**Background**

A supplier of drives and controls sells to builders of packaging machines, conveyors and small machine tools. It needs an 850 W AC servo motor with a 130 mm flange and a built-in 24-bit serial encoder, for the 200 V drives that it already sells. Builders fit the motor straight from its box, so its contacts must arrive clean. Volume is 60,000 a year.

**Goals**

- Torque: 5.39 N m continuous at 1,500 rpm, 14.2 N m peak. Top speed: 3,000 rpm.
- Current from the drive: 6.9 A continuous, 17 A peak.
- Cogging: at most 2 % of rated torque, peak to peak, for slow feeds.
- Shaft loads: 490 N radial at the tip and 98 N axial, for 20,000 h at 1,500 rpm.
- Mass: at most 6.5 kg.
- Room: at most 155 mm behind the mounting face, and 120 mm from the axis to the top of the connectors as shipped. The rest stays within the flange's square.
- Factory cost: at most 150 euros.

**Constraints**

- Machine side: pilot 110 h7, 6 mm high; four M8 screws on a 145 mm circle; shaft end 19 h6, 40 mm long, its tip 58 mm before the mounting face; key 5 x 5 x 25; M5 end thread. Some customers add an oil seal, 28 x 45 x 7, from the front.
- Cables: power on a MIL-DTL-5015 18-10 connector, encoder on a ten-pin CM10. Both plug in from the same side, square to the shaft.
- IP67 with both plugs on, except where the shaft comes out. Air up to 40 °C. Class F insulation.
- The maker is a motor works with press, winding and machining shops. Its casting dies may have one side slide each. Staff who close the motor neither solder nor thread wires.

The designer's answer:

**What the machine asks of the motor**

Rated torque at 1,500 rpm is 5.39 x 157 = 847 W. The worst shaft load is 490 N at the tip. With bearing centres 13 and 83 mm behind the mounting face, the front bearing carries 490 x 141 / 70 = 987 N and the rear one 497 N. Heat and the drive's 17 A limit the torque.

**Torque within 155 mm and 17 A**

1. **Direct drive with NdFeB magnets on the rotor.** A gearbox would add length and backlash. The stator has a bore of 85 mm and a stack of 32 mm, with a running gap of 0.7 mm. Rated torque then needs a shear of 5.39 / (2π x 0.0418² x 0.032) = 15 kPa in the gap. Ferrite magnets cost less but have about a third of the remanence. The stack would grow to some 96 mm and the motor from 137 to about 200 mm, beyond the limit.

2. **Twelve teeth and ten poles.** Eight poles would be simpler, but their winding factor is 0.866 against 0.933. With the same coils, my estimate of 14.3 N m at 17 A would fall to 13.3 N m, short of the peak.

3. **Crowned magnets in two stepped rows.** Twelve teeth and ten poles cog 60 times a turn, every 6°. The crown, of 28 mm radius, brings cogging to an estimated 0.17 N m, still above the allowed 0.11. The rows are therefore stepped by 3°, half a period. Turning one rotor pack over gives the step, so one lamination die serves both rows. At 3,000 rpm each magnet pulls with 0.0079 x 0.0395 x 314² = 31 N; adhesive and a glass band hold it.

4. **Separate teeth, wound in the open.** In a one-piece stator the winding needle needs a lane. A lane 3 mm wide would take 0.9 mm from each coil side, which averages 6.2 mm: 15 % of the copper. Wound singly, 90 turns of 0.67 mm wire fill 32 of 56 mm², or 57 %. Hot copper loss is 12 x 3.45² x 0.76 Ω = 109 W.

**Holding the stator and losing its heat**

5. **An extruded 6063-T6 frame, shrunk on.** The closed ring of teeth measures 121.1 mm and the bore 120.9. At 170 °C the bore has grown by 0.42 mm and slips over. At 80 K above the room, 0.09 mm of grip remains, for an estimated 280 N m. A dowel clocks the stator. The fit also widens the frame's ends, so their spigot and rabbet are finished afterwards.

6. **Die-cast A380 for flange, rear bracket and encoder cover.** With the frame, the aluminium housings weigh an estimated 1.3 kg. In cast iron they would weigh 3.5 kg and take the motor to 7.7 kg. Bracket and cover each have one connector seat, and so one slide. Fins on the bracket add cooling surface.

**A shaft that stays put as the housing grows**

7. **Front bearing located, rear one sliding.** The seal runs on a 28 mm neck, and the front bearing has to pass over it: the next bore is 30, a 6206. A steel retainer clamps its outer ring; a collar and a circlip hold its inner ring. The rear 6204 slides in a steel liner, because an aluminium seat would open as it warms. A wave spring, pressed by 0.8 mm at 126 N/mm, preloads it with 100 N.

8. **C45 shaft.** The 19 mm end is weakest in bending at its root: 490 x 40 / 672 mm³ = 29 MPa. Peak torque adds 11 MPa of shear. The 1 mm fillet at most doubles both, to 69 MPa combined; C45 bears some 200 in reversed bending.

**Wiring that closes without solder**

9. **Bus rings and a blind-mating plug.** Loose phase leads would have to be threaded and soldered as the motor closes. Instead, three phase rings and a star ring lie in a moulded carrier behind the coils. They are bent from 1.4 mm copper wire; stamped rings would leave most of their sheet as scrap. The phase rings end on a header, and its plug sits in the rear bracket. The pins engage by 3.7 mm, and 1.3 mm is left before the plug bottoms, for tall stator packs. The earth lead has its own screw on a bare seat. The encoder harness has a service loop and a keyed plug.

**24 bits behind a warm motor**

10. **A reflective glass disc with two opposed sensors.** A single magnet and chip would be cheaper, but is coarser and sits near the rotor's field. A disc 0.003 mm off centre on its 13 mm track radius errs by 48 seconds of arc, so opposed sensors cancel the run-out and the board stores a calibration. The hub sits on a 1:10 taper, without play. A die-cast carrier holds the board, whose sensors aren't in the model yet.

**Keeping water out**

11. O-rings of 1.5 mm cord lie on the three spigots, squeezed by 22 %. Flat gaskets seal the receptacles, and bonded washers the retainer's screws. The oil seal's seat is 45 mm wide and 7.5 deep. Soft caps keep the contacts clean in transit.

**Making**

- Flange, bracket, cover, encoder carrier: die-cast with draft and 0.6 mm of stock on machined faces, then turned, milled and drilled.
- Frame: extruded, sawn, turned, bored and tapped; ribs and screw bosses run up to its spigot.
- Shaft: turned, keyways milled, seats and taper ground between centres.
- Laminations: stamped from 0.5 mm sheet and interlocked in the die.
- Tooth insulators, bus carrier: moulded in PBT-GF30 V0, without slides.
- Retainer: blanked, turned and tapped. Liner and encoder hub: turned. Balance rings: blanked, bore ground.
- Bought: bearings, magnets, disc, connectors, seals, screws, key and caps.

**Assembly and service**

1. Wind the teeth, close the ring, fit carrier, header and rings, fuse the leads in the rings' hooks, and varnish.
2. Shrink the frame on and finish its ends.
3. Build and balance the rotor, with retainer and both bearings on it.
4. Lower the rotor into the flange and draw the retainer tight from the front.
5. Guide the frame over the rotor and screw it to the flange.
6. Wire the rear bracket on the bench, then fit it; the phase plug mates by itself.
7. Fit disc, carrier and board, and plug in the harness; zero and calibrate.
8. Close the cover, test, and fit key and caps.

For service, two notches take a blade that lifts the cover off its O-ring.

**Check against the brief**

- Continuous torque: to be tested. At an estimated 0.88 N m/A it needs 6.1 A; the winding's temperature in 40 °C air decides.
- Peak torque: to be tested. At 17 A, 0.88 N m/A would give 15.0 N m; saturation leaves an estimated 14.3, only 1 % above target; if it falls short, the stack must grow.
- 3,000 rpm: to be tested under load. Back EMF is 0.88 / 3 x 314 x √3 = 160 V between lines.
- Cogging: to be tested; end effects and tolerances aren't in the estimate and must be added before release.
- Shaft loads: met, and so is the bearings' fatigue life of 20,000 h. With 19.5 kN capacity the front bearing lasts (19,500 / 987)³ million turns, about 86,000 h; the rear one lasts longer. Thrust and preload, 198 N together, are a fifth of the front one's radial load, too little to count. Whether the grease lasts 20,000 h when hot is to be worked out from the bearings' temperature, and tested.
- Mass: estimated at 5.5 kg, to be weighed.
- Room: met, with 137 of 155 mm behind the face, 108 of 120 mm to the top of the power cap, and 130 mm square.
- Machine and cable interfaces: met, with pilot 110 h7 x 6, four 9 mm holes on 145, end 19 h6 x 40, tip at 58, key 5 x 5 x 25 and M5; the 18-10 and CM10 both face up.
- IP67 and class F: to be tested. PBT is commonly rated to 140 °C at most, so the insulators and carrier need a grade proved at 155 °C. No sensor watches the winding's temperature, so the drive's overload trip must be set from the heat test.
- Encoder: 24 bits to be proved at calibration. The board runs at an estimated 90 °C, so its parts need a 105 °C grade. The JST PH header and plug are rated to 85 °C and must change.
- One slide a die, no solder or threading at closing: met.
- Cost: not costed. It must be priced against 150 euros before release. The single rotor lamination, wire rings, extruded frame and die-cast housings serve it.

design.py (build123d, millimetres) builds the pieces and their assembly, and ends with product, the parts list, where each made piece names the folder of its shop programs. Its other words: bodies: what moves as one, the first standing still; joins: how the copies of a body hold; joints: a tree, each at 0 in the pose drawn; flexible: thin and springy; cables: drawn only; order: each copy with the way it comes from, and how far; show: about six seconds of the product at work; stands: false if it is held, hung or bolted down; mounted: what a wall, door or bench holds; in_place: wound, tied or threaded where it sits; carries: the load of its use; yearly: how many are made in a year; spec: the ratings, loads, sizes and flows of such a product; drives: what moves each axis; tools: tool points with their payload. Part 1 of 2:

FILE: design.py
"""AC servo motor, 850 W, 200 V, 130 mm flange, with a 24-bit serial encoder.

The housings and the shaft are built about the motor's axis: Z runs from the mounting face toward the encoder, and Y points up.
"""
from functools import cache
from math import atan, atan2, cos, degrees, hypot, pi, radians, sin, sqrt, tan

from build123d import *


# ---------------------------------------------------------------- sizes
STOCK = 0.6  # on the faces of a die casting that are machined
DRAFT = 1
SHUT_OFF = 3  # draft where one half of a die shuts on the other
CAST_EDGE = 0.6
LEAD_IN = 0.5
EDGE_BREAK = 0.3  # cut round the mounting face and its holes; not drawn
MOULDED_PLAY = 0.2
TAP_DRILL = {2.5: 2.05, 3: 2.5, 4: 3.3, 5: 4.2, 6: 5}
CLEAR = {2.5: 2.9, 3: 3.4, 4: 4.5, 6: 6.6, 8: 9}
DOWEL_D, DOWEL_L = 3, 8  # ISO 2338
DOWEL_TIGHT, DOWEL_SLIP, DOWEL_DRILL = DOWEL_D - 0.02, DOWEL_D + 0.04, DOWEL_D - 0.2  # its holes

# Mounting face: servo flange 130, pilot 110 h7, four M8 bolts
FLANGE, FLANGE_T, FLANGE_DIAGONAL, FLANGE_CORNER = 130, 12, 165, 9
PILOT_D, PILOT_H, MOUNT_PCD = 110, 6, 145
RECESS_D, NOSE_D, FRONT_RIB_H, FLANGE_RIBS, RIB_T = 100, 64, 3, 8, 3
SEAL_SEAT_D, SEAL_SEAT_DEPTH = 45, 7.5  # DIN 3760 seat for the optional oil seal, 28 x 45 x 7
LIP_BORE, LIP_T, SEAL_WALL, RELIEF_D, WEB_T, FRONT_HUB_D = 31, 1.5, 3, 56, 4.5, 71
SEAL_Z = SEAL_SEAT_DEPTH - PILOT_H
LIP_Z = SEAL_Z + LIP_T
AXIS_HEIGHT = FLANGE / 2

# Frame, and the eight M6 screws that hold the end shields to it
FRAME_Z, FRAME_L, FRAME_D, FRAME_FLAT = 18, 46, 128.5, 64.75
FRAME_END = FRAME_Z + FRAME_L
STEP_IN, STEP_TOP, PAD_IN, RIBS_OUT, BOSS_OUT, BOSS_FOOT = 23.5, 62, 27.5, 38, 40, 42
RIB_GROOVES, RIB_GROOVE_W, RIB_GROOVE_DEPTH = (30.6, 34.9), 2.6, 6
BOSS_GROOVES, BOSS_GROOVE_W, BOSS_GROOVE_DEPTH = (31, 36.5), 3.8, 0.8
BOLT_AT, NOTCH_W, NOTCH_DEPTH = (-34.5, 59), 12, 6.5
BOLT_TAP_DEPTH, POCKET_FLOOR = 16, 3.5
FLANGE_POCKETS = [((32.5, 59), 6, FRAME_Z + STOCK), ((42.5, 57.5), 6, FLANGE_T), ((-45, 58.5), 4.5, FLANGE_T)]  # place, diameter, mouth
SPIGOT_L, SPIGOT_BORE, SPIGOT_PLAY, RABBET_D = 4.5, 115.4, 0.04, 123  # both joints
# The frame is shrunk at 170 C onto the closed ring of segments, which measures 121.1; 80 K over the room it still grips by 0.09, which holds 280 N m.
# Half of the fit lies on the segments' backs, and half between their butt faces.
STATOR_D, SHRINK_FIT, STATOR_PIN_R = 121, 0.2, 59.8
FRAME_BORE = STATOR_D - SHRINK_FIT / 2
CORD, GROOVE_W, GROOVE_DEPTH, GROOVE_LAND = 1.5, 2, 1.15, 1  # metric O-rings, squeezed 22 %

# Rear bracket
PLATE_Z, BOSS_Z, BACK_Z, COLLAR_Z, COLLAR_D = 68, 73, 97, 105, 89
BODY_R, FLOOR_R, FIN_R = (62, 58.5), (60, 56), (64.1, 61.5)  # at the plate and at the back
FIN_FIRST, FIN_PITCH, FINS, FIN_T, FIN_CREST, PLATE_NICK = -24, 6, 11, 3.2, 0.8, 2.5
TOWER_Z, TOWER, TOWER_TOP, TOWER_FOOT, TOWER_CORNER, TOWER_SCREWS, TOWER_BLEND = 83, 35, 76.5, 56, 4, 27, 3
TOWER_BORE, TOWER_BOSS_D, WINDOW_W, WINDOW_L, WINDOW_Z, TOWER_TAP_DEPTH = 27, 7, 24, 18, 83, 8
ROOM_R, WALL_Z, BACK_WALL_Z, REAR_HUB_D, SHAFT_HOLE = 53, 92, 93.5, 61, 15
EARTH_R, EARTH_ANGLE, EARTH_BOSS_D, EARTH_SEAT_D, EARTH_TAP_DEPTH = 41.5, 30, 9, 10, 7.5
REAR_RIBS, REAR_RIB_Z, PLUG_TAP_DEPTH = (EARTH_ANGLE, 180, 225, 315), 86, 7
EARTH_Z = REAR_RIB_Z + STOCK  # the earth lug's seat is spot-faced and stays bare
PLUG_Z = REAR_RIB_Z + 0.8  # the phase plug's seat: the plug stops short of its header's floor on the tallest stator
SEAT_BORE, SEAT_D, POST_PCD, POST_D, SMALL_TAP_DEPTH = 40, 47, 49, 7.5, 8  # encoder seat
POST_ANGLES, PIN_ANGLES, PIN_HOLE_DEPTH = (90, 210, 320), (0, 180), 4  # uneven, so that the encoder fits one way only
PRY_ANGLES, PRY_R, PRY_W, PRY_DEPTH = (90, 270), 41, 8, 1.5  # notches for a blade that lifts the cover off its O-ring

# Encoder cover
COVER_END, COVER_D, COVER_RIM_T, COVER_EDGE = 137, (78, 75.5), 2.5, 2
EAR_PCD, EAR_ANGLE, EAR_D, EAR_FOOT, EAR_T = 103, 61, 7.5, 22, 6
PAD_X, PAD_Z, PAD, PAD_TOP, PAD_CORNER, PAD_SCREWS, PAD_BLEND = -17.5, 125, 22, 39, 2.5, 16.5, 2
COVER_SPIGOT_D, COVER_BORE, COVER_TOP_T, PAD_BORE, PAD_TAP_DEPTH, PAD_BACKING = 77, 71.5, 3, 14, 6, 29.5

# Bearings (bore, outside, width) and what holds them
FRONT_BEARING, FRONT_BEARING_Z = (30, 62, 16), 5  # 6206
REAR_BEARING, REAR_BEARING_Z = (20, 47, 14), 76  # 6204
FRONT_BEARING_END = FRONT_BEARING_Z + FRONT_BEARING[2]
RETAINER_GAP, RETAINER_PLAY = 0.2, 0.1  # its screws, at 1.4 N m, clamp the narrowest outer ring before it meets the hub; it centres on that ring
RETAINER_Z = FRAME_Z + RETAINER_GAP
RETAINER_D, RETAINER_BORE, RETAINER_T, RETAINER_PCD, RETAINER_ANGLE = 83, 54, 5, 74, 22.5
RETAINER_FLATS, RETAINER_PIN_ANGLE, RETAINER_PIN_DEPTH, RETAINER_PIN_HOLE = 78, 67.5, 5, 3.2
RETAINER_BOSS_D, RETAINER_PIN_BOSS_D, RETAINER_SEAT_D, RETAINER_SEAT_Z = 10, 6.5, 8, 4
SCREW_SEAL = (7, 4.5, 1)  # bonded seal M4: outside, bore, height
BEARING_PLAY, BEARING_PRESS = 0.02, 0.01  # H7 seats, k5 journals
LINER_D, LINER_PRESS = 52, 0.09  # the press fit closes the liner's bore, so it is finish-bored in the bracket
CIRCLIP_T, CIRCLIP_GROOVE_D, CIRCLIP_GROOVE_W = 1.5, 28.6, 1.6  # DIN 471
WAVE_D, WAVE_BORE, WAVE_T, WAVE_PRELOAD, WAVES = 46.4, 40, 0.5, 0.8, 4  # 126 N/mm, 100 N as fitted

# Shaft: end 19 h6 with a 5 mm parallel key in a P9 keyway, and an M5 end thread
TIP_Z, END_D, END_L, END_FILLET, NECK_D = -58, 19, 40, 1, 28
KEY, KEY_L, KEYWAY_W, KEYWAY_DEPTH, END_TAP_DEPTH = 5, 25, 4.97, 3, 12
SHAFT_COLLAR_D, CORE_SEAT_D, CORE_SEAT_END, SHOULDER_D, RING_PRESS = 37, 32, 62, 25, 0.05
LABYRINTH_D, STUB_Z, STUB_D, SHAFT_END, STUB_TAPER = 14, 99, 10, 112, 1 / 10  # the encoder's taper is ground with the bearing seats
CORE_KEYWAY_W, CORE_KEYWAY_DEPTH, CORE_KEYWAY_Z = 4, 2.5, 26.3

# Active parts: twelve teeth, ten poles
# The dies interlock the sheets and part each pack off at its height, +0.5 -0; the stator has 1.5 of room behind it
STACK_Z, SHEET, LAYERS, TEETH, POLES, FIRST_TOOTH = 26, 0.5, 64, 12, 10, 45
STACK = SHEET * LAYERS
STACK_END = STACK_Z + STACK
INTERLOCK_D, INTERLOCK_H, INTERLOCK_PRESS, TOOTH_INTERLOCKS = 2, 0.25, 0.02, [(48, 0), (56.5, 6), (56.5, -6)]
STATOR_BORE, BOND, TOOTH_W, SHOE_W, SHOE_X, YOKE_X, SLOT_CORNER = 85, 0.02, 12, 18, 44, 53.5, 0.5
TONGUE_AT, TONGUE_D, PEG_HOLE_D = 58, 2, 2
SADDLE_H, SADDLE_EDGE, CHEEK_H, CHEEK_T, CHEEK_W, CHEEK_NOTCH, PEG_L = 4.5, 1.5, 11, 1.3, (22.4, 27.8), 3, 2
# The film wraps each coil side: over 3 of creepage to the core, and four layers between two coils
FILM, FILM_OVERHANG, FILM_LAP, COIL_END, COIL_GAP = 0.25, (3, 6), (46, 51.5), 6, 0.6  # overhang at the tooth and elsewhere
CORE_D, CORE_PLAY, CORE_RIB_W, CORE_RIB_H, STACKING_PCD, STACKING_D = 76, 0.1, 3.2, 1, 54, 5
# Crowned magnets cut the cogging to 0.17 N m, and a step of half its period between the two rows cancels that
MAGNET_W, MAGNET_T, MAGNET_L, MAGNET_CROWN, MAGNET_ROWS, ROW_STEP = 20, 3.5, 15.8, 28, 2, 3
BAND_T, BALANCE_D, BALANCE_T = 0.3, 82, 2

# Bus rings: radius, and the teeth whose coils end on each, in the order in which it passes them; neighbouring coils are wound in one run
BUS = {"U": (42, (0, 7)), "V": (45, (8, 3)), "W": (48, (11, 4)), "N": (51, (10, 9, 6, 5, 2, 1))}
BUS_Z, BUS_WIRE, BUS_BEND, BUS_OVERRUN, HOOK_H, TAIL_H = STACK_END + CHEEK_H, 1.4, 1.5, 9, 7, 5.5
BUS_FLOOR, BUS_WALL, BUS_RIM, BUS_GROOVE, BUS_KEY_L, LEAD_D, LEAD_HOLE_D = 1.8, 3, 1.3, BUS_WIRE + MOULDED_PLAY, 2, 0.7, (1.2, 2.4)
GUARD_BORE, GUARD_GAP, GUARD_BOSS_D, GUARD_BOSS_L, GUARD_PILOT = 50, 0.8, 6, 6, 2.4

# Phase connector: its header stands on the bus carrier and its plug in the rear bracket, and they mate as the bracket goes on
PHASE_Y, PHASE_PITCH, PHASE_SIZE, PHASE_WALL, PHASE_PIN_D, PHASE_TAG_L = 35, 5.08, (17.5, 6, 9), 0.8, 2, 2.3
PHASE_EARS, PHASE_EAR_D, PHASE_EAR_T, PHASE_PLUG_L, PHASE_NOSE_L = [(-13, 33), (13, 33)], 6, 2, 5.7, 7
PHASE_X = {"U": PHASE_PITCH, "V": 0, "W": -PHASE_PITCH}

# Encoder: the disc has room on its hub to be centred by its track, within 0.003, before it is bonded.
# Two opposed sensors cancel the run-out that is left, and the board stores a calibration against a master encoder.
HUB_Z, HUB_D, HUB_FLANGE_D, HUB_FLANGE_T, HUB_PRESS, HUB_END_ROOM, DISC_Z = 103, 18, 24, 2.5, 0.02, 0.5, 114
DISC_D, DISC_BORE, DISC_T, DISC_ROOM, TRACK_D = 30, 14, 1, 0.1, 26
BOARD_Z, BOARD_D, BOARD_T, BOARD_HOLE, BOARD_SCREW_HOLE, BOARD_PIN_HOLE = 117.6, 57, 1.6, 8, 3.2, 3.1
CARRIER_D, CARRIER_WALL, CARRIER_SKIRT, CARRIER_PLAY, CARRIER_RELIEF = 46, 2.5, 2, 0.02, 0.5
HEADER_AT, HEADER_PITCH, HEADER_WAYS, HEADER_SIZE, PLUG_PRESS = (0, -17), 2, 5, (11.9, 4.5, 6), 0.06  # JST PH

# Receptacles (MIL-DTL-5015 18-10P and CM10) and their shipping caps
GASKET_T, GASKET_SQUEEZED = 1, 0.85
POWER_PLATE_T, POWER_BARREL_D, POWER_BARREL_L, POWER_PINS_R, POWER_TAIL = 3, 28.6, 21, 5, 14
SIGNAL_PLATE_T, SIGNAL_BARREL_D, SIGNAL_BARREL_L, SIGNAL_PINS_R, SIGNAL_TAIL = 2, 14.5, 8.5, 3.5, 9
POWER_CAP, SIGNAL_CAP = (31, 25.5, 8.5, 1.8), (17, 11.5, 5, 1)  # across, high, radius of the crown's edge, height of the drip
CAP_STRETCH = 0.025

# Spring washers (outside, bore, height) are drawn flat and without their split
SPRING_WASHER, EARTH_WASHER, POWER_WASHER, SIGNAL_WASHER = (9.9, 6.1, 1.6), (7, 4.1, 1.2), (6.2, 3.1, 0.8), (5.1, 2.6, 0.6)
LUG_T, LUG_L, LUG_BARREL_Z = 0.8, 11, 1.8

BOTTOM = (Align.CENTER, Align.CENTER, Align.MIN)
TOP = (Align.CENTER, Align.CENTER, Align.MAX)


# ---------------------------------------------------------------- patterns and shared sketches
def polar(r, angle):
    return r * cos(radians(angle)), r * sin(radians(angle))


def circle_of(pcd, count, first=0):
    return [polar(pcd / 2, first + k * 360 / count) for k in range(count)]


def square_of(side):
    return [(x * side / 2, y * side / 2) for x, y in ((1, 1), (-1, 1), (-1, -1), (1, -1))]


def lean(depth, angle=DRAFT):
    return depth * tan(radians(angle))


def level(z):
    return Plane.XY.offset(z)


def pad_plane(x, y, z):
    """A connector's seat: it faces up, and its X is the motor's."""
    return Plane((x, y, z), x_dir=(1, 0, 0), z_dir=(0, 1, 0))


def on_each_side(x, y):
    return [(x, y), (-y, x), (-x, -y), (y, -x)]


BOLTS = on_each_side(*BOLT_AT)
MOUNT_HOLES = circle_of(MOUNT_PCD, 4, 45)
RETAINER_HOLES = circle_of(RETAINER_PCD, 4, RETAINER_ANGLE)
EARS = circle_of(EAR_PCD, 4, EAR_ANGLE)
RETAINER_PIN, EARTH_AT = polar(RETAINER_PCD / 2, RETAINER_PIN_ANGLE), polar(EARTH_R, EARTH_ANGLE)
POSTS, BOARD_PINS = ([polar(POST_PCD / 2, a) for a in angles] for angles in (POST_ANGLES, PIN_ANGLES))
TOOTH_PITCH, POLE_PITCH = 360 / TEETH, 360 / POLES
TOOTH_ANGLES = [FIRST_TOOTH + k * TOOTH_PITCH for k in range(TEETH)]
STATOR_PIN = polar(STATOR_PIN_R, FIRST_TOOTH)
# One rotor pack is turned over against the other, and the pegs of each enter the other's holes
STACKING_HOLES, CORE_INTERLOCKS = (circle_of(STACKING_PCD, POLES // 2, side * POLE_PITCH / 2) for side in (-1, 1))


def section(*points):
    """Half section for a revolve, from (radius, z); a third number rounds that corner."""
    with BuildSketch() as half:
        Polygon(*[p[:2] for p in points], align=None)
        for p in points:
            if len(p) > 2:
                fillet(half.vertices().sort_by_distance((*p[:2], 0))[0], p[2])
    return Plane.XZ * half.face()


def spigot(d, root, way):
    """Outline of a spigot with its O-ring groove, from its root to its end."""
    r, land = (d - SPIGOT_PLAY) / 2, root + way * GROOVE_LAND
    far, end = land + way * GROOVE_W, root + way * SPIGOT_L
    return [(r, root), (r, land), (r - GROOVE_DEPTH, land), (r - GROOVE_DEPTH, far), (r, far), (r, end - way * LEAD_IN), (r - LEAD_IN, end)]


def rabbet(d, face):
    """Outline of the bore that takes a spigot, from its mouth to its floor."""
    floor = face - SPIGOT_L - 0.5
    return [(d / 2 + LEAD_IN, face), (d / 2, face - 0.9), (d / 2, floor), (d / 2 - 1.5, floor)]


def frame_outline(grow=0.0, flats=()):
    """The round body with a bolt boss and a rib pad on each side; the sides in flats are filled between the two."""
    top, root = FRAME_FLAT + grow, FRAME_D / 2 - 18
    with BuildSketch() as outline:
        Circle(FRAME_D / 2 + grow)
        with PolarLocations(0, 4):
            Polygon((-BOSS_FOOT, root), (-STEP_IN, root), (-STEP_IN, STEP_TOP), (-PAD_IN, STEP_TOP), (-PAD_IN, top), (-BOSS_OUT, top), align=None)
            Polygon((STEP_IN, root), (RIBS_OUT, root), (RIBS_OUT, top), (PAD_IN, top), (PAD_IN, STEP_TOP), (STEP_IN, STEP_TOP), align=None)
        for angle in flats:
            with Locations(Rot(0, 0, angle)):
                with Locations((-PAD_IN, 0)):
                    Rectangle(2 * PAD_IN - PLATE_NICK, top, align=Align.MIN)
    return outline.sketch


def flange_outline():
    with BuildSketch() as outline:
        Rectangle(FLANGE, FLANGE)
        Circle(FLANGE_DIAGONAL / 2, mode=Mode.INTERSECT)
        fillet(outline.vertices(), FLANGE_CORNER)
    return outline.sketch


def ear_outline():
    """The four lugs of the cover's screws, without the collar."""
    foot, tip = COLLAR_D / 2 - 3, EAR_PCD / 2
    with BuildSketch() as lug:
        Polygon((foot, -EAR_FOOT / 2), (tip + EAR_D / 2, -EAR_D / 2), (tip + EAR_D / 2, EAR_D / 2), (foot, EAR_FOOT / 2), align=None)
        fillet(lug.vertices().group_by(Axis.X)[-1], EAR_D / 3)
    with BuildSketch() as ears:
        with PolarLocations(0, 4, EAR_ANGLE):
            add(lug.sketch)
    return ears.sketch


def cast_lugs(outline, z, height, draft):
    """Drawn up from the parting face, with rounded top edges."""
    with BuildPart() as lugs:
        extrude(level(z) * outline, amount=height, taper=draft)
        fillet(lugs.edges().group_by(Axis.Z)[-1], CAST_EDGE)
    return lugs.part


def tapped(size, depth):
    """A blind tapped hole at each current location, drilled on past the thread."""
    Cylinder(size / 2, depth, align=TOP, mode=Mode.SUBTRACT)
    Cylinder(TAP_DRILL[size] / 2, drill_depth(size, depth), align=TOP, mode=Mode.SUBTRACT)


def reamed(d, depth):
    """A blind dowel hole at each current location, drilled on past the reamer."""
    Cylinder(d / 2, depth, align=TOP, mode=Mode.SUBTRACT)
    Cylinder(DOWEL_DRILL / 2, depth + 1, align=TOP, mode=Mode.SUBTRACT)


def interlocked(places):
    """Half-sheared dimples in a lamination: the peg above is pressed into the pit of the next sheet."""
    with Locations(*places):
        Cylinder(INTERLOCK_D / 2, INTERLOCK_H, align=BOTTOM, mode=Mode.SUBTRACT)
        with Locations((0, 0, SHEET)):
            Cylinder((INTERLOCK_D + INTERLOCK_PRESS) / 2, INTERLOCK_H, align=BOTTOM)


def drill_depth(size, depth):
    return depth + round(2.5 * (size - TAP_DRILL[size]), 1)


# ---------------------------------------------------------------- front flange
def notch_cores():
    """The four notches that sink the front screws' heads. Their steel runs on past the flange's edge, where the other half shuts on it."""
    with BuildPart() as notches:
        with BuildSketch(level(-STOCK)):
            with Locations(*[Location((x, y), 90 * k) for k, (x, y) in enumerate(BOLTS)]):
                with Locations((0, NOTCH_W / 2)):
                    SlotCenterToCenter(NOTCH_W, NOTCH_W + 0.4, rotation=90)
        extrude(amount=NOTCH_DEPTH + STOCK, taper=SHUT_OFF)
    return notches.part


@cache
def front_flange_casting():
    nose, wall, hub = -PILOT_H - STOCK, RABBET_D / 2 - 0.3, FRAME_Z + STOCK
    seat, lip, bore = SEAL_SEAT_D / 2 - STOCK, LIP_BORE / 2 - STOCK, FRONT_BEARING[1] / 2 - STOCK
    seat_floor, rim = SEAL_Z - STOCK, STOCK + LEAD_IN
    with BuildPart() as casting:
        extrude(level(-STOCK) * flange_outline(), amount=FLANGE_T + STOCK, taper=DRAFT)
        extrude(level(-STOCK) * frame_outline(FLANGE / 2 - FRAME_FLAT), amount=FRAME_Z + 2 * STOCK, taper=DRAFT)
        # pilot
        revolve(section((0, nose), (PILOT_D / 2 + STOCK, nose), (PILOT_D / 2 + STOCK + 0.2, -STOCK), (0, -STOCK)), Axis.Z)
        # recess inside the pilot, with cast chamfers that outlast the facing cut, and the room for the coil ends
        revolve(section((NOSE_D / 2 - rim, nose), (NOSE_D / 2, nose + rim), (NOSE_D / 2 + 0.4, 0, 1),
                        (RECESS_D / 2 - 0.4, 0, 1.5), (RECESS_D / 2, nose + rim), (RECESS_D / 2 + rim, nose)), Axis.Z, mode=Mode.SUBTRACT)
        Cylinder(FRONT_HUB_D / 2 + 1, hub, align=BOTTOM)
        revolve(section((FRONT_HUB_D / 2, hub), (FRONT_HUB_D / 2 + 0.6, WEB_T, 1.5), (wall - 0.3, WEB_T, 1), (wall, hub)), Axis.Z, mode=Mode.SUBTRACT)
        # ribs on both faces of the web, and bosses for the retainer's screws and dowel
        with BuildSketch(level(1)):
            with PolarLocations((NOSE_D + RECESS_D) / 4, FLANGE_RIBS):
                Rectangle((RECESS_D - NOSE_D) / 2 + 2, RIB_T)
        extrude(amount=-1 - FRONT_RIB_H, taper=3 * DRAFT)
        with BuildSketch(level(WEB_T - 1)):
            with PolarLocations((FRONT_HUB_D + RABBET_D) / 4, FLANGE_RIBS):
                Rectangle((RABBET_D - FRONT_HUB_D) / 2 + 2, RIB_T + 0.5)
        extrude(amount=FLANGE_T - WEB_T + 1, taper=2 * DRAFT)
        with Locations(*[(x, y, WEB_T - 1) for x, y in RETAINER_HOLES]):
            Cone(RETAINER_BOSS_D / 2 + 1.2, RETAINER_BOSS_D / 2 - 0.3, hub - WEB_T + 1, align=BOTTOM)
        with Locations((*RETAINER_PIN, WEB_T - 1)):
            Cone(RETAINER_PIN_BOSS_D / 2 + lean(hub - WEB_T, 1.5 * DRAFT), RETAINER_PIN_BOSS_D / 2, hub - WEB_T + 1, align=BOTTOM)
        # cored seats and holes
        revolve(section((0, nose), (seat, nose), (seat - 0.2, seat_floor), (lip, seat_floor), (lip - 0.1, SEAL_Z + LIP_T / 2), (lip, LIP_Z + STOCK),
                        (seat + SEAL_WALL - 0.3, LIP_Z + STOCK), (seat + SEAL_WALL, seat_floor, 0.6), (RELIEF_D / 2 - STOCK - 0.3, seat_floor, 0.6),
                        (RELIEF_D / 2 - STOCK, FRONT_BEARING_Z + STOCK), (bore - 0.4, FRONT_BEARING_Z + STOCK), (bore, hub), (0, hub)), Axis.Z, mode=Mode.SUBTRACT)
        add(notch_cores(), mode=Mode.SUBTRACT)
        for place, d, mouth in FLANGE_POCKETS:  # core out the pads and corners from behind
            with Locations(*[(x, y, mouth) for x, y in on_each_side(*place)]):
                Cone(d / 2 - lean(mouth - POCKET_FLOOR, 3 * DRAFT), d / 2, mouth - POCKET_FLOOR, align=TOP, mode=Mode.SUBTRACT)
        with Locations(*[(x, y, -STOCK) for x, y in MOUNT_HOLES]):
            Cone(CLEAR[8] / 2, CLEAR[8] / 2 + lean(FLANGE_T, 2 * DRAFT), FLANGE_T + STOCK, align=BOTTOM, mode=Mode.SUBTRACT)
        for holes, d, z0, z1 in ((BOLTS, CLEAR[6], NOTCH_DEPTH, FRAME_Z + STOCK), (RETAINER_HOLES, CLEAR[4], 0, hub)):
            with Locations(*[(x, y, z0) for x, y in holes]):
                Cone(d / 2 - 0.3 - lean(z1 - z0, 1.2), d / 2 - 0.3, z1 - z0, align=BOTTOM, mode=Mode.SUBTRACT)
    return casting.part


FLANGE_FACE = [(PILOT_D / 2 - LEAD_IN, -PILOT_H), (PILOT_D / 2 - 0.01, LEAD_IN - PILOT_H), (PILOT_D / 2 - 0.01, 0), (FLANGE_DIAGONAL / 2 + 1, 0)]
SEAL_SEAT = [(SEAL_SEAT_D / 2 + LEAD_IN, -PILOT_H), (SEAL_SEAT_D / 2, 2 * LEAD_IN - PILOT_H), (SEAL_SEAT_D / 2, SEAL_Z), (LIP_BORE / 2 - 1.5, SEAL_Z)]
FRONT_SEAT = [(RETAINER_PCD / 2 + RETAINER_BOSS_D / 2 + 1, FRAME_Z), (FRONT_BEARING[1] / 2 + LEAD_IN, FRAME_Z), ((FRONT_BEARING[1] + BEARING_PLAY) / 2, FRAME_Z - LEAD_IN),
              ((FRONT_BEARING[1] + BEARING_PLAY) / 2, FRONT_BEARING_Z), (RELIEF_D / 2, FRONT_BEARING_Z), (RELIEF_D / 2, LIP_Z), (LIP_BORE / 2, LIP_Z), (LIP_BORE / 2, SEAL_Z - 1.5)]
RABBET = rabbet(RABBET_D, FRAME_Z)


def make_front_flange():
    out, clear = FLANGE_DIAGONAL / 2 + 1, FRAME_Z + 2
    with BuildPart() as flange:
        add(front_flange_casting())
        # mounting face, pilot and seal seat
        revolve(section((0, -PILOT_H - 2), (0, SEAL_SEAT[-1][1]), *SEAL_SEAT[::-1], *FLANGE_FACE, (out, -PILOT_H - 2)), Axis.Z, mode=Mode.SUBTRACT)
        # joint face, rabbet and bearing seat
        revolve(section((out, FRAME_Z), *RABBET, (RABBET[-1][0], FRAME_Z), *FRONT_SEAT, (0, FRONT_SEAT[-1][1]), (0, clear), (out, clear)), Axis.Z, mode=Mode.SUBTRACT)
        for holes, size in ((BOLTS, 6), (RETAINER_HOLES, 4)):
            with Locations(*holes):
                Hole(CLEAR[size] / 2)
        with Locations(*[(x, y, RETAINER_SEAT_Z) for x, y in RETAINER_HOLES]):
            Cylinder(RETAINER_SEAT_D / 2, PILOT_H, align=TOP, mode=Mode.SUBTRACT)
        with Locations((*RETAINER_PIN, FRAME_Z)):
            reamed(DOWEL_TIGHT, RETAINER_PIN_DEPTH)
    return flange.part


# ---------------------------------------------------------------- frame
def frame_section():
    """The extruded section: deep grooves make three ribs of each pad, and shallow ones line each bolt boss."""
    with BuildSketch() as profile:
        add(frame_outline())
        with PolarLocations(0, 4):
            with Locations(*[(x, FRAME_FLAT) for x in RIB_GROOVES]):
                SlotOverall(2 * RIB_GROOVE_DEPTH, RIB_GROOVE_W, rotation=90, mode=Mode.SUBTRACT)
            with Locations(*[(-x, FRAME_FLAT) for x in BOSS_GROOVES]):
                RectangleRounded(BOSS_GROOVE_W, 2 * BOSS_GROOVE_DEPTH, 0.5, mode=Mode.SUBTRACT)
    return profile.sketch


# The stator comes from the rear, through the rabbet, and stops on a shoulder; its dowel enters a groove in the bore
RABBET_REAR = rabbet(RABBET_D, FRAME_END)
FRAME_SEAT = [*RABBET_REAR[:3], (FRAME_BORE / 2 + LEAD_IN, RABBET_REAR[2][1]), (FRAME_BORE / 2, STACK_END + 0.1), (FRAME_BORE / 2, STACK_Z), (SPIGOT_BORE / 2, STACK_Z), (SPIGOT_BORE / 2, FRAME_Z - SPIGOT_L)]
PIN_GROOVE_Z = STACK_END - DOWEL_L - 0.5


def make_frame():
    with BuildPart() as frame:
        extrude(level(FRAME_Z) * frame_section(), amount=FRAME_L)
        revolve(section((0, FRAME_Z), *spigot(RABBET_D, FRAME_Z, -1), (0, FRAME_Z - SPIGOT_L)), Axis.Z)
        revolve(section((0, FRAME_END), *FRAME_SEAT, (0, FRAME_Z - SPIGOT_L)), Axis.Z, mode=Mode.SUBTRACT)
        with Locations((*STATOR_PIN, PIN_GROOVE_Z)):
            Cylinder(DOWEL_SLIP / 2, FRAME_END - PIN_GROOVE_Z, align=BOTTOM, mode=Mode.SUBTRACT)
        with Locations(*BOLTS):
            Hole(TAP_DRILL[6] / 2)
        for z, align in ((FRAME_Z, BOTTOM), (FRAME_END, TOP)):
            with Locations(*[(x, y, z) for x, y in BOLTS]):
                Cylinder(3, BOLT_TAP_DEPTH, align=align, mode=Mode.SUBTRACT)
    return frame.part


# ---------------------------------------------------------------- rear bracket
def cone_section(radii, edge, end=BACK_Z):
    return section((0, PLATE_Z - 1), (radii[0], PLATE_Z - 1), (radii[1], end, edge), (0, end))


def bracket_fins():
    """Eleven fins with rounded crests on each side; on top, the plain quarter beside the connector's tower takes the place of the first two."""
    with BuildPart() as side:
        with BuildSketch(level(PLATE_Z - 1)):
            with Locations(*[(FIN_FIRST + k * FIN_PITCH, FLOOR_R[1] - 2) for k in range(FINS)]):
                Rectangle(FIN_T, 26)
        extrude(amount=BACK_Z - PLATE_Z + 2, taper=DRAFT)
        revolve(cone_section(FIN_R, 2, BACK_Z - 0.2), Axis.Z, mode=Mode.INTERSECT)
        fillet(side.faces().filter_by(GeomType.CONE).edges().filter_by(lambda e: e.length > 4 * FIN_T), FIN_CREST)
    fins = side.solids().sort_by(Axis.X)
    return [Rot(0, 0, 90 * quarter) * fin for quarter in range(4) for fin in fins[0 if quarter else 2:]]


def bracket_shoulders():
    """The plain quarters of the body, between the finned sides; one runs on to the tower."""
    last = FIN_FIRST + (FINS - 1) * FIN_PITCH
    with BuildPart() as shoulders:
        with BuildSketch(level(PLATE_Z - 1)):
            with PolarLocations(0, 4):
                with Locations((last, -FIN_FIRST)):
                    Rectangle(30, 30, align=Align.MIN)
            with Locations((0, last)):
                Rectangle(30, 30, align=(Align.MAX, Align.MIN))
        extrude(amount=BACK_Z - PLATE_Z + 2, taper=DRAFT)
        revolve(cone_section(BODY_R, 1.5), Axis.Z, mode=Mode.INTERSECT)
    return shoulders.part


def tower_cove():
    """Blends that quarter into the tower's wall."""
    wall, sunk = -TOWER / 2, 0.05
    with BuildPart() as cove:
        for z, r in zip((PLATE_Z - 1, BACK_Z), BODY_R):
            corner = wall, sqrt(r ** 2 - wall ** 2)
            with BuildSketch(level(z)) as blend:
                Circle(r - sunk)
                Rectangle(-2 * wall, TOWER_TOP, align=(Align.CENTER, Align.MIN))
                fillet(blend.vertices().sort_by_distance((*corner, 0))[0], TOWER_BLEND)
                with Locations(corner):
                    Rectangle(3 * TOWER_BLEND, 3 * TOWER_BLEND, mode=Mode.INTERSECT)
        loft()
        split(bisect_by=level(BACK_Z - 1.5), keep=Keep.BOTTOM)
    return cove.part


def tower_core():
    """The way for the leads, from the receptacle's seat down into the bracket."""
    with BuildPart() as core:
        with BuildSketch(pad_plane(0, TOWER_TOP + STOCK, TOWER_Z)) as pocket:
            Rectangle(TOWER_BORE + 1, TOWER_BORE + 1)
            with Locations(*square_of(TOWER_SCREWS)):
                Circle(TOWER_BOSS_D / 2, mode=Mode.SUBTRACT)
            fillet(pocket.vertices(), 1.5)
        extrude(amount=FLOOR_R[0] - TOWER_TOP - STOCK, taper=1.5 * DRAFT)
        with BuildSketch(pad_plane(0, FLOOR_R[0] + 1, WINDOW_Z)):
            RectangleRounded(WINDOW_W, WINDOW_L, 3)
        extrude(amount=-12, taper=2 * DRAFT)
    return core.part


def bracket_room():
    """The room behind the coils, less the bearing hub, its ribs and the bosses of the earth lug and the phase plug."""
    start, hub, bore = FRAME_END - SPIGOT_L - STOCK, REAR_BEARING_Z - STOCK, LINER_D / 2 - STOCK
    with BuildPart() as room:
        revolve(section((0, start), (SPIGOT_BORE / 2, start), (SPIGOT_BORE / 2 - 0.4, PLATE_Z), (ROOM_R, BACK_WALL_Z, 2), (REAR_HUB_D / 2 + 0.6, BACK_WALL_Z, 1.5), (REAR_HUB_D / 2, hub), (0, hub)), Axis.Z)
        with BuildSketch(level(BACK_WALL_Z + 1)):
            with Locations(*[Location(polar((REAR_HUB_D / 2 + ROOM_R) / 2, a), a) for a in REAR_RIBS]):
                Rectangle(ROOM_R - REAR_HUB_D / 2 + 6, RIB_T + 0.5)
            with Locations(EARTH_AT):
                Circle(EARTH_BOSS_D / 2 + 0.3)
        extrude(amount=REAR_RIB_Z - BACK_WALL_Z - 1, taper=2 * DRAFT, mode=Mode.SUBTRACT)
        with BuildSketch(level(BACK_WALL_Z + 1)):
            for x, y in PHASE_EARS:
                SlotCenterPoint((x, y - 3), (x, y), POST_D)
        extrude(amount=PLUG_Z - BACK_WALL_Z - 1, taper=2 * DRAFT, mode=Mode.SUBTRACT)
        with Locations(*[(x, y, WALL_Z - 1) for x, y in circle_of(COLLAR_D, 4, EAR_ANGLE)]):  # core out the lugs of the cover's screws
            Cone(EAR_D / 2, EAR_D / 2 - 0.6, COLLAR_Z - WALL_Z - 2, align=BOTTOM)
        revolve(section((0, hub), (bore, hub), (bore - 0.4, WALL_Z - STOCK), (SHAFT_HOLE / 2 - STOCK, WALL_Z - STOCK), (SHAFT_HOLE / 2 - STOCK - 0.2, BACK_Z), (0, BACK_Z)), Axis.Z)
    return room.part


@cache
def rear_bracket_casting():
    face, back, start = FRAME_END - STOCK, COLLAR_Z + STOCK, FRAME_END - SPIGOT_L - STOCK
    with BuildPart() as casting:
        extrude(level(face) * frame_outline(flats=(90, 180, 270)), amount=PLATE_Z - face, taper=DRAFT)
        with BuildSketch(mode=Mode.PRIVATE) as bosses:
            with PolarLocations(0, 4):
                Polygon((-BOSS_FOOT, FRAME_D / 2 - 18), (-PAD_IN, FRAME_D / 2 - 18), (-PAD_IN, FRAME_FLAT), (-BOSS_OUT, FRAME_FLAT), align=None)
        add(cast_lugs(bosses.sketch, face, BOSS_Z - face, DRAFT))
        revolve(section((0, start), (RABBET_D / 2 + STOCK, start), (RABBET_D / 2 + STOCK + 0.2, face), (0, face)), Axis.Z)
        revolve(cone_section(FLOOR_R, 1), Axis.Z)
        add(bracket_shoulders())
        add(bracket_fins())
        # collar and lugs for the cover, and the encoder's seat inside them
        with BuildSketch(level(BACK_Z - 1)):
            Circle(COLLAR_D / 2 + 0.2)
            add(ear_outline())
        extrude(amount=back - BACK_Z + 1, taper=DRAFT)
        revolve(section((COVER_SPIGOT_D / 2 - STOCK, back), (COVER_SPIGOT_D / 2 - STOCK - 0.3, BACK_Z, 1), (SEAT_D / 2 + 0.4, BACK_Z, 1), (SEAT_D / 2, back)), Axis.Z, mode=Mode.SUBTRACT)
        with BuildSketch(level(back)):
            with Locations(*[Location(polar(PRY_R + PRY_W / 2, a), a) for a in PRY_ANGLES]):
                RectangleRounded(PRY_W, PRY_W, 1)
        extrude(amount=-PRY_DEPTH - STOCK, taper=5 * DRAFT, mode=Mode.SUBTRACT)
        with Locations(*[(x, y, BACK_Z - 1) for x, y in (*POSTS, BOARD_PINS[0])]):
            Cone(POST_D / 2 + 0.4, POST_D / 2, back - BACK_Z + 1, align=BOTTOM)
        revolve(section((0, back), (SEAT_BORE / 2 - STOCK, back), (SEAT_BORE / 2 - STOCK - 0.3, BACK_Z, 1), (0, BACK_Z)), Axis.Z, mode=Mode.SUBTRACT)
        # tower of the power receptacle
        with BuildSketch(pad_plane(0, TOWER_FOOT - 4, TOWER_Z)):
            RectangleRounded(TOWER + 0.8, TOWER + 0.8, TOWER_CORNER + 0.4)
        tower = extrude(amount=TOWER_TOP + STOCK - TOWER_FOOT + 4, taper=DRAFT, mode=Mode.PRIVATE)
        add(split(tower, Plane((0, TOWER_FOOT - 3, BACK_Z), z_dir=(0, 1, -0.6)), mode=Mode.PRIVATE))
        add(tower_cove())
        add(bracket_room(), mode=Mode.SUBTRACT)
        add(tower_core(), mode=Mode.SUBTRACT)
        with Locations(*[(x, y, face) for x, y in BOLTS]):
            Cone(CLEAR[6] / 2 - 0.55, CLEAR[6] / 2 - 0.3, BOSS_Z - face, align=BOTTOM, mode=Mode.SUBTRACT)
    return casting.part


LINER_SEAT = [(REAR_HUB_D / 2 + 1, REAR_BEARING_Z), (LINER_D / 2 + LEAD_IN, REAR_BEARING_Z), (LINER_D / 2, REAR_BEARING_Z + LEAD_IN), (LINER_D / 2, WALL_Z), (SHAFT_HOLE / 2, WALL_Z), (SHAFT_HOLE / 2, BACK_Z + 1)]
COVER_SEAT = [(COVER_SPIGOT_D / 2 + LEAD_IN, COLLAR_Z), (COVER_SPIGOT_D / 2, COLLAR_Z - 0.9), (COVER_SPIGOT_D / 2, COLLAR_Z - SPIGOT_L - 1), (COVER_SPIGOT_D / 2 - 1.5, COLLAR_Z - SPIGOT_L - 1)]
ENCODER_SEAT = [(SEAT_BORE / 2 + LEAD_IN, COLLAR_Z), (SEAT_BORE / 2, COLLAR_Z - LEAD_IN), (SEAT_BORE / 2, COLLAR_Z - CARRIER_SKIRT - 1), (SEAT_BORE / 2 - 1.5, COLLAR_Z - CARRIER_SKIRT - 1)]


def make_rear_bracket():
    out, spigot_end = FLANGE_DIAGONAL / 2, FRAME_END - SPIGOT_L
    with BuildPart() as bracket:
        add(rear_bracket_casting())
        # joint face, spigot and the liner's seat
        revolve(section((out, FRAME_END), *spigot(RABBET_D, FRAME_END, -1), (LINER_SEAT[0][0], spigot_end), *LINER_SEAT, (0, LINER_SEAT[-1][1]), (0, spigot_end - 2), (out, spigot_end - 2)), Axis.Z, mode=Mode.SUBTRACT)
        # seats of the cover and the encoder
        revolve(section((out, COLLAR_Z), *COVER_SEAT, (COVER_SEAT[-1][0], COLLAR_Z), *ENCODER_SEAT, (0, ENCODER_SEAT[-1][1]), (0, COLLAR_Z + 2), (out, COLLAR_Z + 2)), Axis.Z, mode=Mode.SUBTRACT)
        with Locations(*[(x, y, BOSS_Z) for x, y in BOLTS]):
            Cylinder(CLEAR[6] / 2, BOSS_Z - FRAME_END, align=TOP, mode=Mode.SUBTRACT)
        with Locations(*[(x, y, COLLAR_Z) for x, y in EARS + POSTS]):
            tapped(3, SMALL_TAP_DEPTH)
        with Locations((*BOARD_PINS[0], COLLAR_Z)):
            reamed(DOWEL_SLIP, PIN_HOLE_DEPTH)
        with Locations(Plane((*EARTH_AT, EARTH_Z), z_dir=(0, 0, -1))):
            Cylinder(EARTH_SEAT_D / 2, 2 * STOCK, align=BOTTOM, mode=Mode.SUBTRACT)
            tapped(4, EARTH_TAP_DEPTH)
        with Locations(*[Plane((x, y, PLUG_Z), z_dir=(0, 0, -1)) for x, y in PHASE_EARS]):
            tapped(3, PLUG_TAP_DEPTH)
        with Locations(pad_plane(0, TOWER_TOP, TOWER_Z)):
            Box(TOWER + 2, TOWER + 2, 2, align=BOTTOM, mode=Mode.SUBTRACT)
            with Locations(*square_of(TOWER_SCREWS)):
                tapped(3, TOWER_TAP_DEPTH)
    return bracket.part


# ---------------------------------------------------------------- encoder cover
def cover_room():
    start, top = COLLAR_Z - SPIGOT_L - STOCK, COVER_END - COVER_TOP_T
    with BuildPart() as room:
        revolve(section((0, start), (COVER_BORE / 2, start), (COVER_BORE / 2 - 0.8, top, 1.5), (0, top)), Axis.Z)
        with BuildSketch(level(top + 1)):  # backs the receptacle's inner screws
            with Locations((PAD_X + PAD_SCREWS / 2, PAD_BACKING)):
                RectangleRounded(8, 10, 2, align=(Align.CENTER, Align.MIN))
        extrude(amount=PAD_Z - PAD / 2 - top - 1, taper=DRAFT, mode=Mode.SUBTRACT)
    return room.part


def pad_core():
    with BuildPart() as core:
        with Locations(pad_plane(PAD_X, PAD_TOP + 2 * STOCK, PAD_Z)):
            Cone(PAD_BORE / 2 - 0.6, PAD_BORE / 2, 19, align=TOP)
    return core.part


def cover_pad(height):
    with BuildPart() as pad:
        with BuildSketch(pad_plane(PAD_X, PAD_TOP - 18, PAD_Z)):
            RectangleRounded(PAD + 0.6, PAD + 0.6, PAD_CORNER + 0.3)
        extrude(amount=18 + height, taper=DRAFT)
    return pad.part


def pad_blend(start):
    """The pad's blend into the cup's wall; it ends where the cup's edge begins to round."""
    far = COVER_END + 3 * PAD_BLEND
    far_r = (COVER_D[0] + (COVER_D[1] - COVER_D[0]) * (far - start) / (COVER_END - start)) / 2
    with BuildPart() as blend:
        revolve(section((0, start), (COVER_D[0] / 2, start), (far_r, far), (0, far)), Axis.Z)
        add(cover_pad(3 * PAD_BLEND))
        fillet(blend.edges(Select.NEW), PAD_BLEND)
        split(bisect_by=level(COVER_END - COVER_EDGE), keep=Keep.BOTTOM)
        split(bisect_by=pad_plane(0, PAD_TOP - 0.2, 0), keep=Keep.BOTTOM)
    return blend.part


@cache
def encoder_cover_casting():
    face, start, rim = COLLAR_Z - STOCK, COLLAR_Z - SPIGOT_L - STOCK, COLLAR_Z + COVER_RIM_T
    with BuildPart() as casting:
        revolve(section((0, start), (COVER_SPIGOT_D / 2 + STOCK, start), (COVER_SPIGOT_D / 2 + STOCK + 0.2, face), (COLLAR_D / 2, face), (COLLAR_D / 2 - 0.1, rim, 0.8),
                        (COVER_D[0] / 2, rim + 0.4, 1.5), (COVER_D[1] / 2, COVER_END, COVER_EDGE), (0, COVER_END)), Axis.Z)
        add(cover_pad(STOCK))
        add(pad_blend(rim + 0.4))
        add(cast_lugs(ear_outline(), face, EAR_T + STOCK, 2 * DRAFT))
        add(cover_room(), mode=Mode.SUBTRACT)
        add(pad_core(), mode=Mode.SUBTRACT)
    return casting.part


def make_encoder_cover():
    out, spigot_end = EAR_PCD / 2 + EAR_D, COLLAR_Z - SPIGOT_L
    with BuildPart() as cover:
        add(encoder_cover_casting())
        revolve(section((out, COLLAR_Z), *spigot(COVER_SPIGOT_D, COLLAR_Z, -1), (0, spigot_end), (0, spigot_end - 2), (out, spigot_end - 2)), Axis.Z, mode=Mode.SUBTRACT)
        with Locations(*EARS):
            Hole(CLEAR[3] / 2)
        with Locations(pad_plane(PAD_X, PAD_TOP, PAD_Z)):
            Box(PAD + 2, PAD + 2, 2, align=BOTTOM, mode=Mode.SUBTRACT)
            with Locations(*square_of(PAD_SCREWS)):
                tapped(2.5, PAD_TAP_DEPTH)
    return cover.part


# ---------------------------------------------------------------- shaft and rotor
SHAFT_STEPS = [  # diameter, from, to
    (END_D - 0.01, TIP_Z, TIP_Z + END_L),
    (NECK_D, TIP_Z + END_L, SEAL_Z),
    (FRONT_BEARING[0] + BEARING_PRESS, SEAL_Z, FRONT_BEARING_END),
    (SHAFT_COLLAR_D, FRONT_BEARING_END, STACK_Z - BALANCE_T),
    (CORE_SEAT_D + RING_PRESS, STACK_Z - BALANCE_T, CORE_SEAT_END),
    (SHOULDER_D, CORE_SEAT_END, REAR_BEARING_Z),
    (REAR_BEARING[0] + BEARING_PRESS, REAR_BEARING_Z, REAR_BEARING_Z + REAR_BEARING[2] + 1),
    (LABYRINTH_D, REAR_BEARING_Z + REAR_BEARING[2] + 1, STUB_Z),
]


def stub_radius(z):
    return (STUB_D - STUB_TAPER * (z - STUB_Z)) / 2


def shaft_profile(grind=0.0):
    """Each step with a lead-in on the side from which parts slide onto it."""
    points = []
    for d, z0, z1 in SHAFT_STEPS:
        r = d / 2 + grind
        if z0 == SEAL_Z:
            points[-1:] = [(NECK_D / 2 + grind, z0 + grind), (r, z0 + 2 * LEAD_IN + grind), (r, z1)]
        elif z0 < FRONT_BEARING_END:
            points += [(d / 2 - LEAD_IN, z0), (r, z0 + LEAD_IN + grind), (r, z1, END_FILLET) if z0 == TIP_Z else (r, z1)]
        else:
            points += [(r, z0), (r, z1 - LEAD_IN - grind), (d / 2 - LEAD_IN, z1)]
    chamfer_z = SHAFT_END - LEAD_IN - grind
    return points + [(STUB_D / 2 + grind, STUB_Z), (stub_radius(chamfer_z) + grind, chamfer_z), (stub_radius(SHAFT_END) - LEAD_IN, SHAFT_END)]


def make_shaft():
    with BuildPart() as shaft:
        revolve(section((0, TIP_Z), *shaft_profile(), (0, SHAFT_END)), Axis.Z)
        with BuildSketch(level(FRONT_BEARING_Z)):
            Circle(FRONT_BEARING[0])
            Circle(CIRCLIP_GROOVE_D / 2, mode=Mode.SUBTRACT)
        extrude(amount=-CIRCLIP_GROOVE_W, mode=Mode.SUBTRACT)
        # keyways of the output and of the rotor core
        for floor, width, z0, z1 in ((END_D / 2 - KEYWAY_DEPTH, KEYWAY_W, TIP_Z - KEY, TIP_Z + KEY_L), (CORE_SEAT_D / 2 - CORE_KEYWAY_DEPTH, CORE_KEYWAY_W, CORE_KEYWAY_Z, CORE_SEAT_END + KEY)):
            with BuildSketch(Plane((-floor, 0, (z0 + z1) / 2), x_dir=(0, 0, 1), z_dir=(-1, 0, 0))):
                SlotCenterToCenter(z1 - z0, width)
            extrude(amount=KEY, mode=Mode.SUBTRACT)
        with Locations(Plane((0, 0, TIP_Z), z_dir=(0, 0, -1))):
            tapped(5, END_TAP_DEPTH)
        with Locations((0, 0, SHAFT_END)):
            tapped(3, SMALL_TAP_DEPTH)
    return shaft.part


def rotor_sheet():
    """A tongue enters the shaft's keyway. Ribs space the magnets; they stand off the tongue by half the step between the rows."""
    with BuildSketch() as sheet:
        Circle(CORE_D / 2)
        with PolarLocations(CORE_D / 2, POLES, (POLE_PITCH + ROW_STEP) / 2):
            RectangleRounded(2 * CORE_RIB_H, CORE_RIB_W, 0.4)
        Circle((CORE_SEAT_D + CORE_PLAY) / 2, mode=Mode.SUBTRACT)
        with Locations((-CORE_SEAT_D / 2, 0)):
            RectangleRounded(2 * (CORE_KEYWAY_DEPTH - 0.3), CORE_KEYWAY_W - CORE_PLAY, 0.4)
        with Locations(*STACKING_HOLES):
            Circle(STACKING_D / 2, mode=Mode.SUBTRACT)
    return sheet.sketch


def make_rotor_lamination():
    with BuildPart() as lamination:
        extrude(rotor_sheet(), amount=SHEET)
        interlocked(CORE_INTERLOCKS)
    return lamination.part


def ring(outside, bore, height):
    with BuildPart() as plain:
        with BuildSketch():
            Circle(outside / 2)
            Circle(bore / 2, mode=Mode.SUBTRACT)
        extrude(amount=height)
    return plain.part


def make_balance_ring():
    return ring(BALANCE_D, CORE_SEAT_D, BALANCE_T)


def make_magnet():
    with BuildPart() as magnet:
        with BuildSketch():
            with Locations(Location((CORE_D / 2 + MAGNET_T - MAGNET_CROWN, 0), 180)):
                Circle(MAGNET_CROWN)
            Circle(CORE_D / 2 + BOND, mode=Mode.SUBTRACT)
            Rectangle(CORE_D, MAGNET_W, align=(Align.MIN, Align.CENTER), mode=Mode.INTERSECT)
        extrude(amount=MAGNET_L)
        chamfer(magnet.edges().filter_by(Axis.Z).group_by(Axis.X)[-1], 0.3)
    return magnet.part


def make_magnet_band():
    """Wound over the crowns; drawn round"""
    return ring(CORE_D + 2 * (MAGNET_T + BAND_T), CORE_D + 2 * MAGNET_T, STACK)

# ---------------------------------------------------------------- stator: each tooth lies along X
def stator_sheet():
    """One segment: yoke, tooth and shoe, with a tongue on one side and its groove on the other. The groove in its back takes the winder's chuck, and a dowel."""
    half, out = TOOTH_PITCH / 2, STATOR_D / 2 + 2
    proud = pi * SHRINK_FIT / 2 / (2 * TEETH)  # each butt face's share of the shrink fit
    side = [(SHOE_X - 5, SHOE_W / 2), (SHOE_X, SHOE_W / 2), (SHOE_X, TOOTH_W / 2), (YOKE_X, TOOTH_W / 2), *[(x, lean(x, half) + proud) for x in (YOKE_X, out)]]
    with BuildSketch() as sheet:
        Polygon(*[(x, -y) for x, y in side], *side[::-1], align=None)
        fillet([v for v in sheet.vertices() if abs(v.Y) < TOOTH_W / 2 + 0.1], SLOT_CORNER)
        Circle(STATOR_D / 2, mode=Mode.INTERSECT)
        Circle(STATOR_BORE / 2, mode=Mode.SUBTRACT)
        with Locations(polar(TONGUE_AT, half)):
            Circle(TONGUE_D / 2 - BOND)
        with Locations(polar(TONGUE_AT, -half)):
            Circle(TONGUE_D / 2, mode=Mode.SUBTRACT)
        with Locations((YOKE_X, 0)):
            Circle(PEG_HOLE_D / 2, mode=Mode.SUBTRACT)
        with Locations((STATOR_PIN_R, 0)):
            Circle(DOWEL_SLIP / 2, mode=Mode.SUBTRACT)
    return sheet.sketch


def make_stator_lamination():
    with BuildPart() as lamination:
        extrude(stator_sheet(), amount=SHEET)
        interlocked(TOOTH_INTERLOCKS)
    return lamination.part


def make_tooth_insulator():
    """A hollow saddle for the coil's end between two cheeks; a peg locates it on the tooth. The cheeks' notches take leads and the bus carrier's keys."""
    with BuildPart() as insulator:
        with BuildSketch(Plane.YZ.offset(SHOE_X - 0.5)) as saddle:
            Rectangle(TOOTH_W, SADDLE_H, align=(Align.CENTER, Align.MIN))
            fillet(saddle.vertices().group_by(Axis.Y)[-1], SADDLE_EDGE)
        extrude(amount=YOKE_X - SHOE_X + 1)
        with BuildSketch():
            for x, width in zip((SHOE_X - CHEEK_T / 2, YOKE_X + CHEEK_T / 2), CHEEK_W):
                with Locations((x, 0)):
                    Rectangle(CHEEK_T, width)
        extrude(amount=CHEEK_H, taper=DRAFT)
        fillet([e for e in insulator.edges(Select.NEW) if e.center().Z > 0], SLOT_CORNER)  # the saddle's roots run on from the slot's corners
        with BuildSketch():
            with Locations((SHOE_X + 0.3, 0)):
                RectangleRounded(YOKE_X - SHOE_X - 1.5, TOOTH_W - 2 * CHEEK_T, 0.8, align=(Align.MIN, Align.CENTER))
        extrude(amount=SADDLE_H - 1.5, taper=DRAFT, mode=Mode.SUBTRACT)
        fillet(insulator.edges(Select.LAST).group_by(Axis.Z)[-1], CHEEK_T / 2)
        with BuildSketch(Plane.YZ):
            with Locations((0, CHEEK_H)):
                RectangleRounded(CHEEK_NOTCH, 2 * CHEEK_NOTCH, 0.5)
        extrude(amount=STATOR_D / 2, mode=Mode.SUBTRACT)
        with Locations((YOKE_X, 0)):
            Cone(PEG_HOLE_D / 2 - 0.2, (PEG_HOLE_D - MOULDED_PLAY) / 2, PEG_L, align=TOP)
    return insulator.part


def coil_side(x, films=0.0):
    """A point of the coil's open side, or that many films outside it."""
    return x, lean(x, TOOTH_PITCH / 2) - COIL_GAP + films * FILM


def make_slot_liner():
    """The web lies on the tooth's flank, the legs on shoe and yoke; after winding, their flaps are folded over the coil and lapped."""
    y, (lap_in, lap_out), (at_tooth, elsewhere) = TOOTH_W / 2, FILM_LAP, FILM_OVERHANG
    with BuildPart() as liner:
        with BuildSketch() as wrap:
            Polygon((SHOE_X, y), (YOKE_X, y), coil_side(YOKE_X, 2.1), coil_side(lap_in, 2.1), coil_side(lap_in, 1.1), coil_side(YOKE_X - FILM, 1.1), (YOKE_X - FILM, y + FILM),
                    (SHOE_X + FILM, y + FILM), coil_side(SHOE_X + FILM), coil_side(lap_out), coil_side(lap_out, 1), coil_side(SHOE_X, 1), align=None)
            fillet(wrap.vertices().group_by(Axis.Y)[1], SLOT_CORNER - FILM)
            fillet(wrap.vertices().group_by(Axis.Y)[0], SLOT_CORNER)
        extrude(amount=STACK / 2 + elsewhere, both=True)
        for side, align in ((1, Align.MIN), (-1, Align.MAX)):  # the coil turns over the web's ends
            with Locations((0, 0, side * (STACK / 2 + at_tooth))):
                Box(STATOR_D / 2, y + 2 * SLOT_CORNER, elsewhere, align=(Align.MIN, Align.MIN, align), mode=Mode.SUBTRACT)
    return liner.part


def make_coil():
    """90 turns, thicker toward the yoke where the slot widens; drawn as one solid"""
    window = STACK + 2 * SADDLE_H
    with BuildPart() as coil:
        for x in (SHOE_X + FILM, YOKE_X - FILM):
            with BuildSketch(Plane.YZ.offset(x)):
                RectangleRounded(2 * coil_side(x)[1], window + 2 * COIL_END, COIL_END + SADDLE_EDGE)
        loft()
        with BuildSketch(Plane.YZ):
            RectangleRounded(TOOTH_W + 2 * FILM, window, SADDLE_EDGE)
        extrude(amount=YOKE_X, mode=Mode.SUBTRACT)
        chamfer([e for end in coil.faces().filter_by(Axis.X) for e in end.inner_wires()[0].edges()], 0.2)  # clear of the liners' folds and the saddles' roots
    return coil.part


def on_tooth(tooth, x, y):
    """A point given along and across that tooth."""
    return polar(hypot(x, y), TOOTH_ANGLES[tooth] + degrees(atan2(y, x)))


# Each coil's lead rises through the carrier into a hook, along one of its legs
LEAD_OFFSET = BUS_BEND - (BUS_WIRE + LEAD_D) / 2
COIL_LEADS = [(tooth, r) for r, teeth in BUS.values() for tooth in teeth]


def make_bus_carrier():
    """Four grooves keep the bus rings apart, and keys centre and clock it on the insulators. Its web and collar wall the leads off from the rotor."""
    radii, top, half = [r for r, _ in BUS.values()], BUS_FLOOR + BUS_WALL, BUS_GROOVE / 2
    grooves = [p for r in radii[::-1] for p in ((r + half + 0.05, top), (r + half, BUS_FLOOR), (r - half, BUS_FLOOR), (r - half - 0.05, top))]
    bore, collar, inner, outer, rim = GUARD_BORE / 2, REAR_BEARING_Z - GUARD_GAP - BUS_Z, radii[0] - half - BUS_RIM, radii[-1] + half + BUS_RIM, YOKE_X + CHEEK_T + 0.5
    with BuildPart() as carrier:
        revolve(section((bore, 0), (rim, 0), (rim - 0.05, BUS_FLOOR), (outer, BUS_FLOOR, 0.5), (outer - 0.05, top), *grooves, (inner + 0.05, top), (inner, BUS_FLOOR, 0.5),
                        (bore + BUS_RIM + 0.2, BUS_FLOOR, 0.5), (bore + BUS_RIM + 0.1, collar), (bore + 0.1, collar)), Axis.Z)
        with BuildSketch():
            with PolarLocations(YOKE_X + CHEEK_T / 2 + 0.2, 4, FIRST_TOOTH):
                Rectangle(CHEEK_T + 0.2, CHEEK_NOTCH - MOULDED_PLAY / 2)
        extrude(amount=-BUS_KEY_L, taper=5 * DRAFT)
        with Locations(*PHASE_EARS):  # bosses for the header's screws
            Cone(GUARD_BOSS_D / 2 - 0.1, GUARD_BOSS_D / 2, GUARD_BOSS_L, align=TOP)
            Hole(GUARD_PILOT / 2)
        with Locations(*[on_tooth(tooth, r, LEAD_OFFSET) for tooth, r in COIL_LEADS]):  # funnels for the leads
            Cone(LEAD_HOLE_D[1] / 2, LEAD_HOLE_D[0] / 2, BUS_FLOOR, align=BOTTOM, mode=Mode.SUBTRACT)
    return carrier.part


def bus_path(phase):
    """The wire's centre line, each point reached by a straight or a tangent arc. A phase ring starts with a tail that lies on the header's tag.
    At each of its coils the ring rises 4 clear of the carrier in a hook, which a pair of electrodes fuses on the lead; drawn open"""
    r, teeth = BUS[phase]
    foot = degrees(atan(BUS_BEND / r))
    if phase in PHASE_X:
        x = PHASE_X[phase]
        y = sqrt(r ** 2 + BUS_BEND ** 2 - x ** 2)
        points = [(x, PHASE_Y + PHASE_SIZE[1] / 2 + 0.2, TAIL_H), (x, y - BUS_BEND, TAIL_H), (x, y, TAIL_H - BUS_BEND), (x, y, BUS_BEND), (*polar(r, degrees(atan2(y, x)) - foot), 0)]
        heading = (0, 1, 0)
    else:
        start = TOOTH_ANGLES[teeth[0]] + BUS_OVERRUN
        points, heading = [(*polar(r, start), 0)], (*polar(1, start - 90), 0)
    for tooth in teeth:
        rise, fall = on_tooth(tooth, r, BUS_BEND), on_tooth(tooth, r, -BUS_BEND)
        points += [(*polar(r, TOOTH_ANGLES[tooth] + 2 * foot), 0), (*rise, BUS_BEND), (*rise, HOOK_H - BUS_BEND),
                   (*fall, HOOK_H - BUS_BEND), (*fall, BUS_BEND), (*polar(r, TOOTH_ANGLES[tooth] - 2 * foot), 0)]
    points.append((*polar(r, TOOTH_ANGLES[teeth[-1]] - BUS_OVERRUN), 0))
    edges, heading = [], Vector(heading)
    for a, b in zip(map(Vector, points), map(Vector, points[1:])):
        edges.append(Edge.make_line(a, b) if (b - a).get_angle(heading) < 1 else Edge.make_tangent_arc(a, heading, b))
        heading = edges[-1] % 1
    return edges


def bus_ring(phase):
    path = bus_path(phase)
    with BuildPart() as wire:
        with BuildSketch(Plane(path[0] @ 0, z_dir=path[0] % 0)):
            Circle(BUS_WIRE / 2)
        sweep(path=Wire(path))
    return wire.part


def make_bus_ring_u():
    return bus_ring("U")


def make_bus_ring_v():
    return bus_ring("V")


def make_bus_ring_w():
    return bus_ring("W")


def make_star_ring():
    return bus_ring("N")


# ---------------------------------------------------------------- what holds the bearings
RETAINER_RECESS = [(FRONT_BEARING[1] / 2 + LEAD_IN, 0), ((FRONT_BEARING[1] + RETAINER_PLAY) / 2, LEAD_IN), ((FRONT_BEARING[1] + RETAINER_PLAY) / 2, FRONT_BEARING_END - RETAINER_Z),
                   (RETAINER_BORE / 2 - 1, FRONT_BEARING_END - RETAINER_Z)]
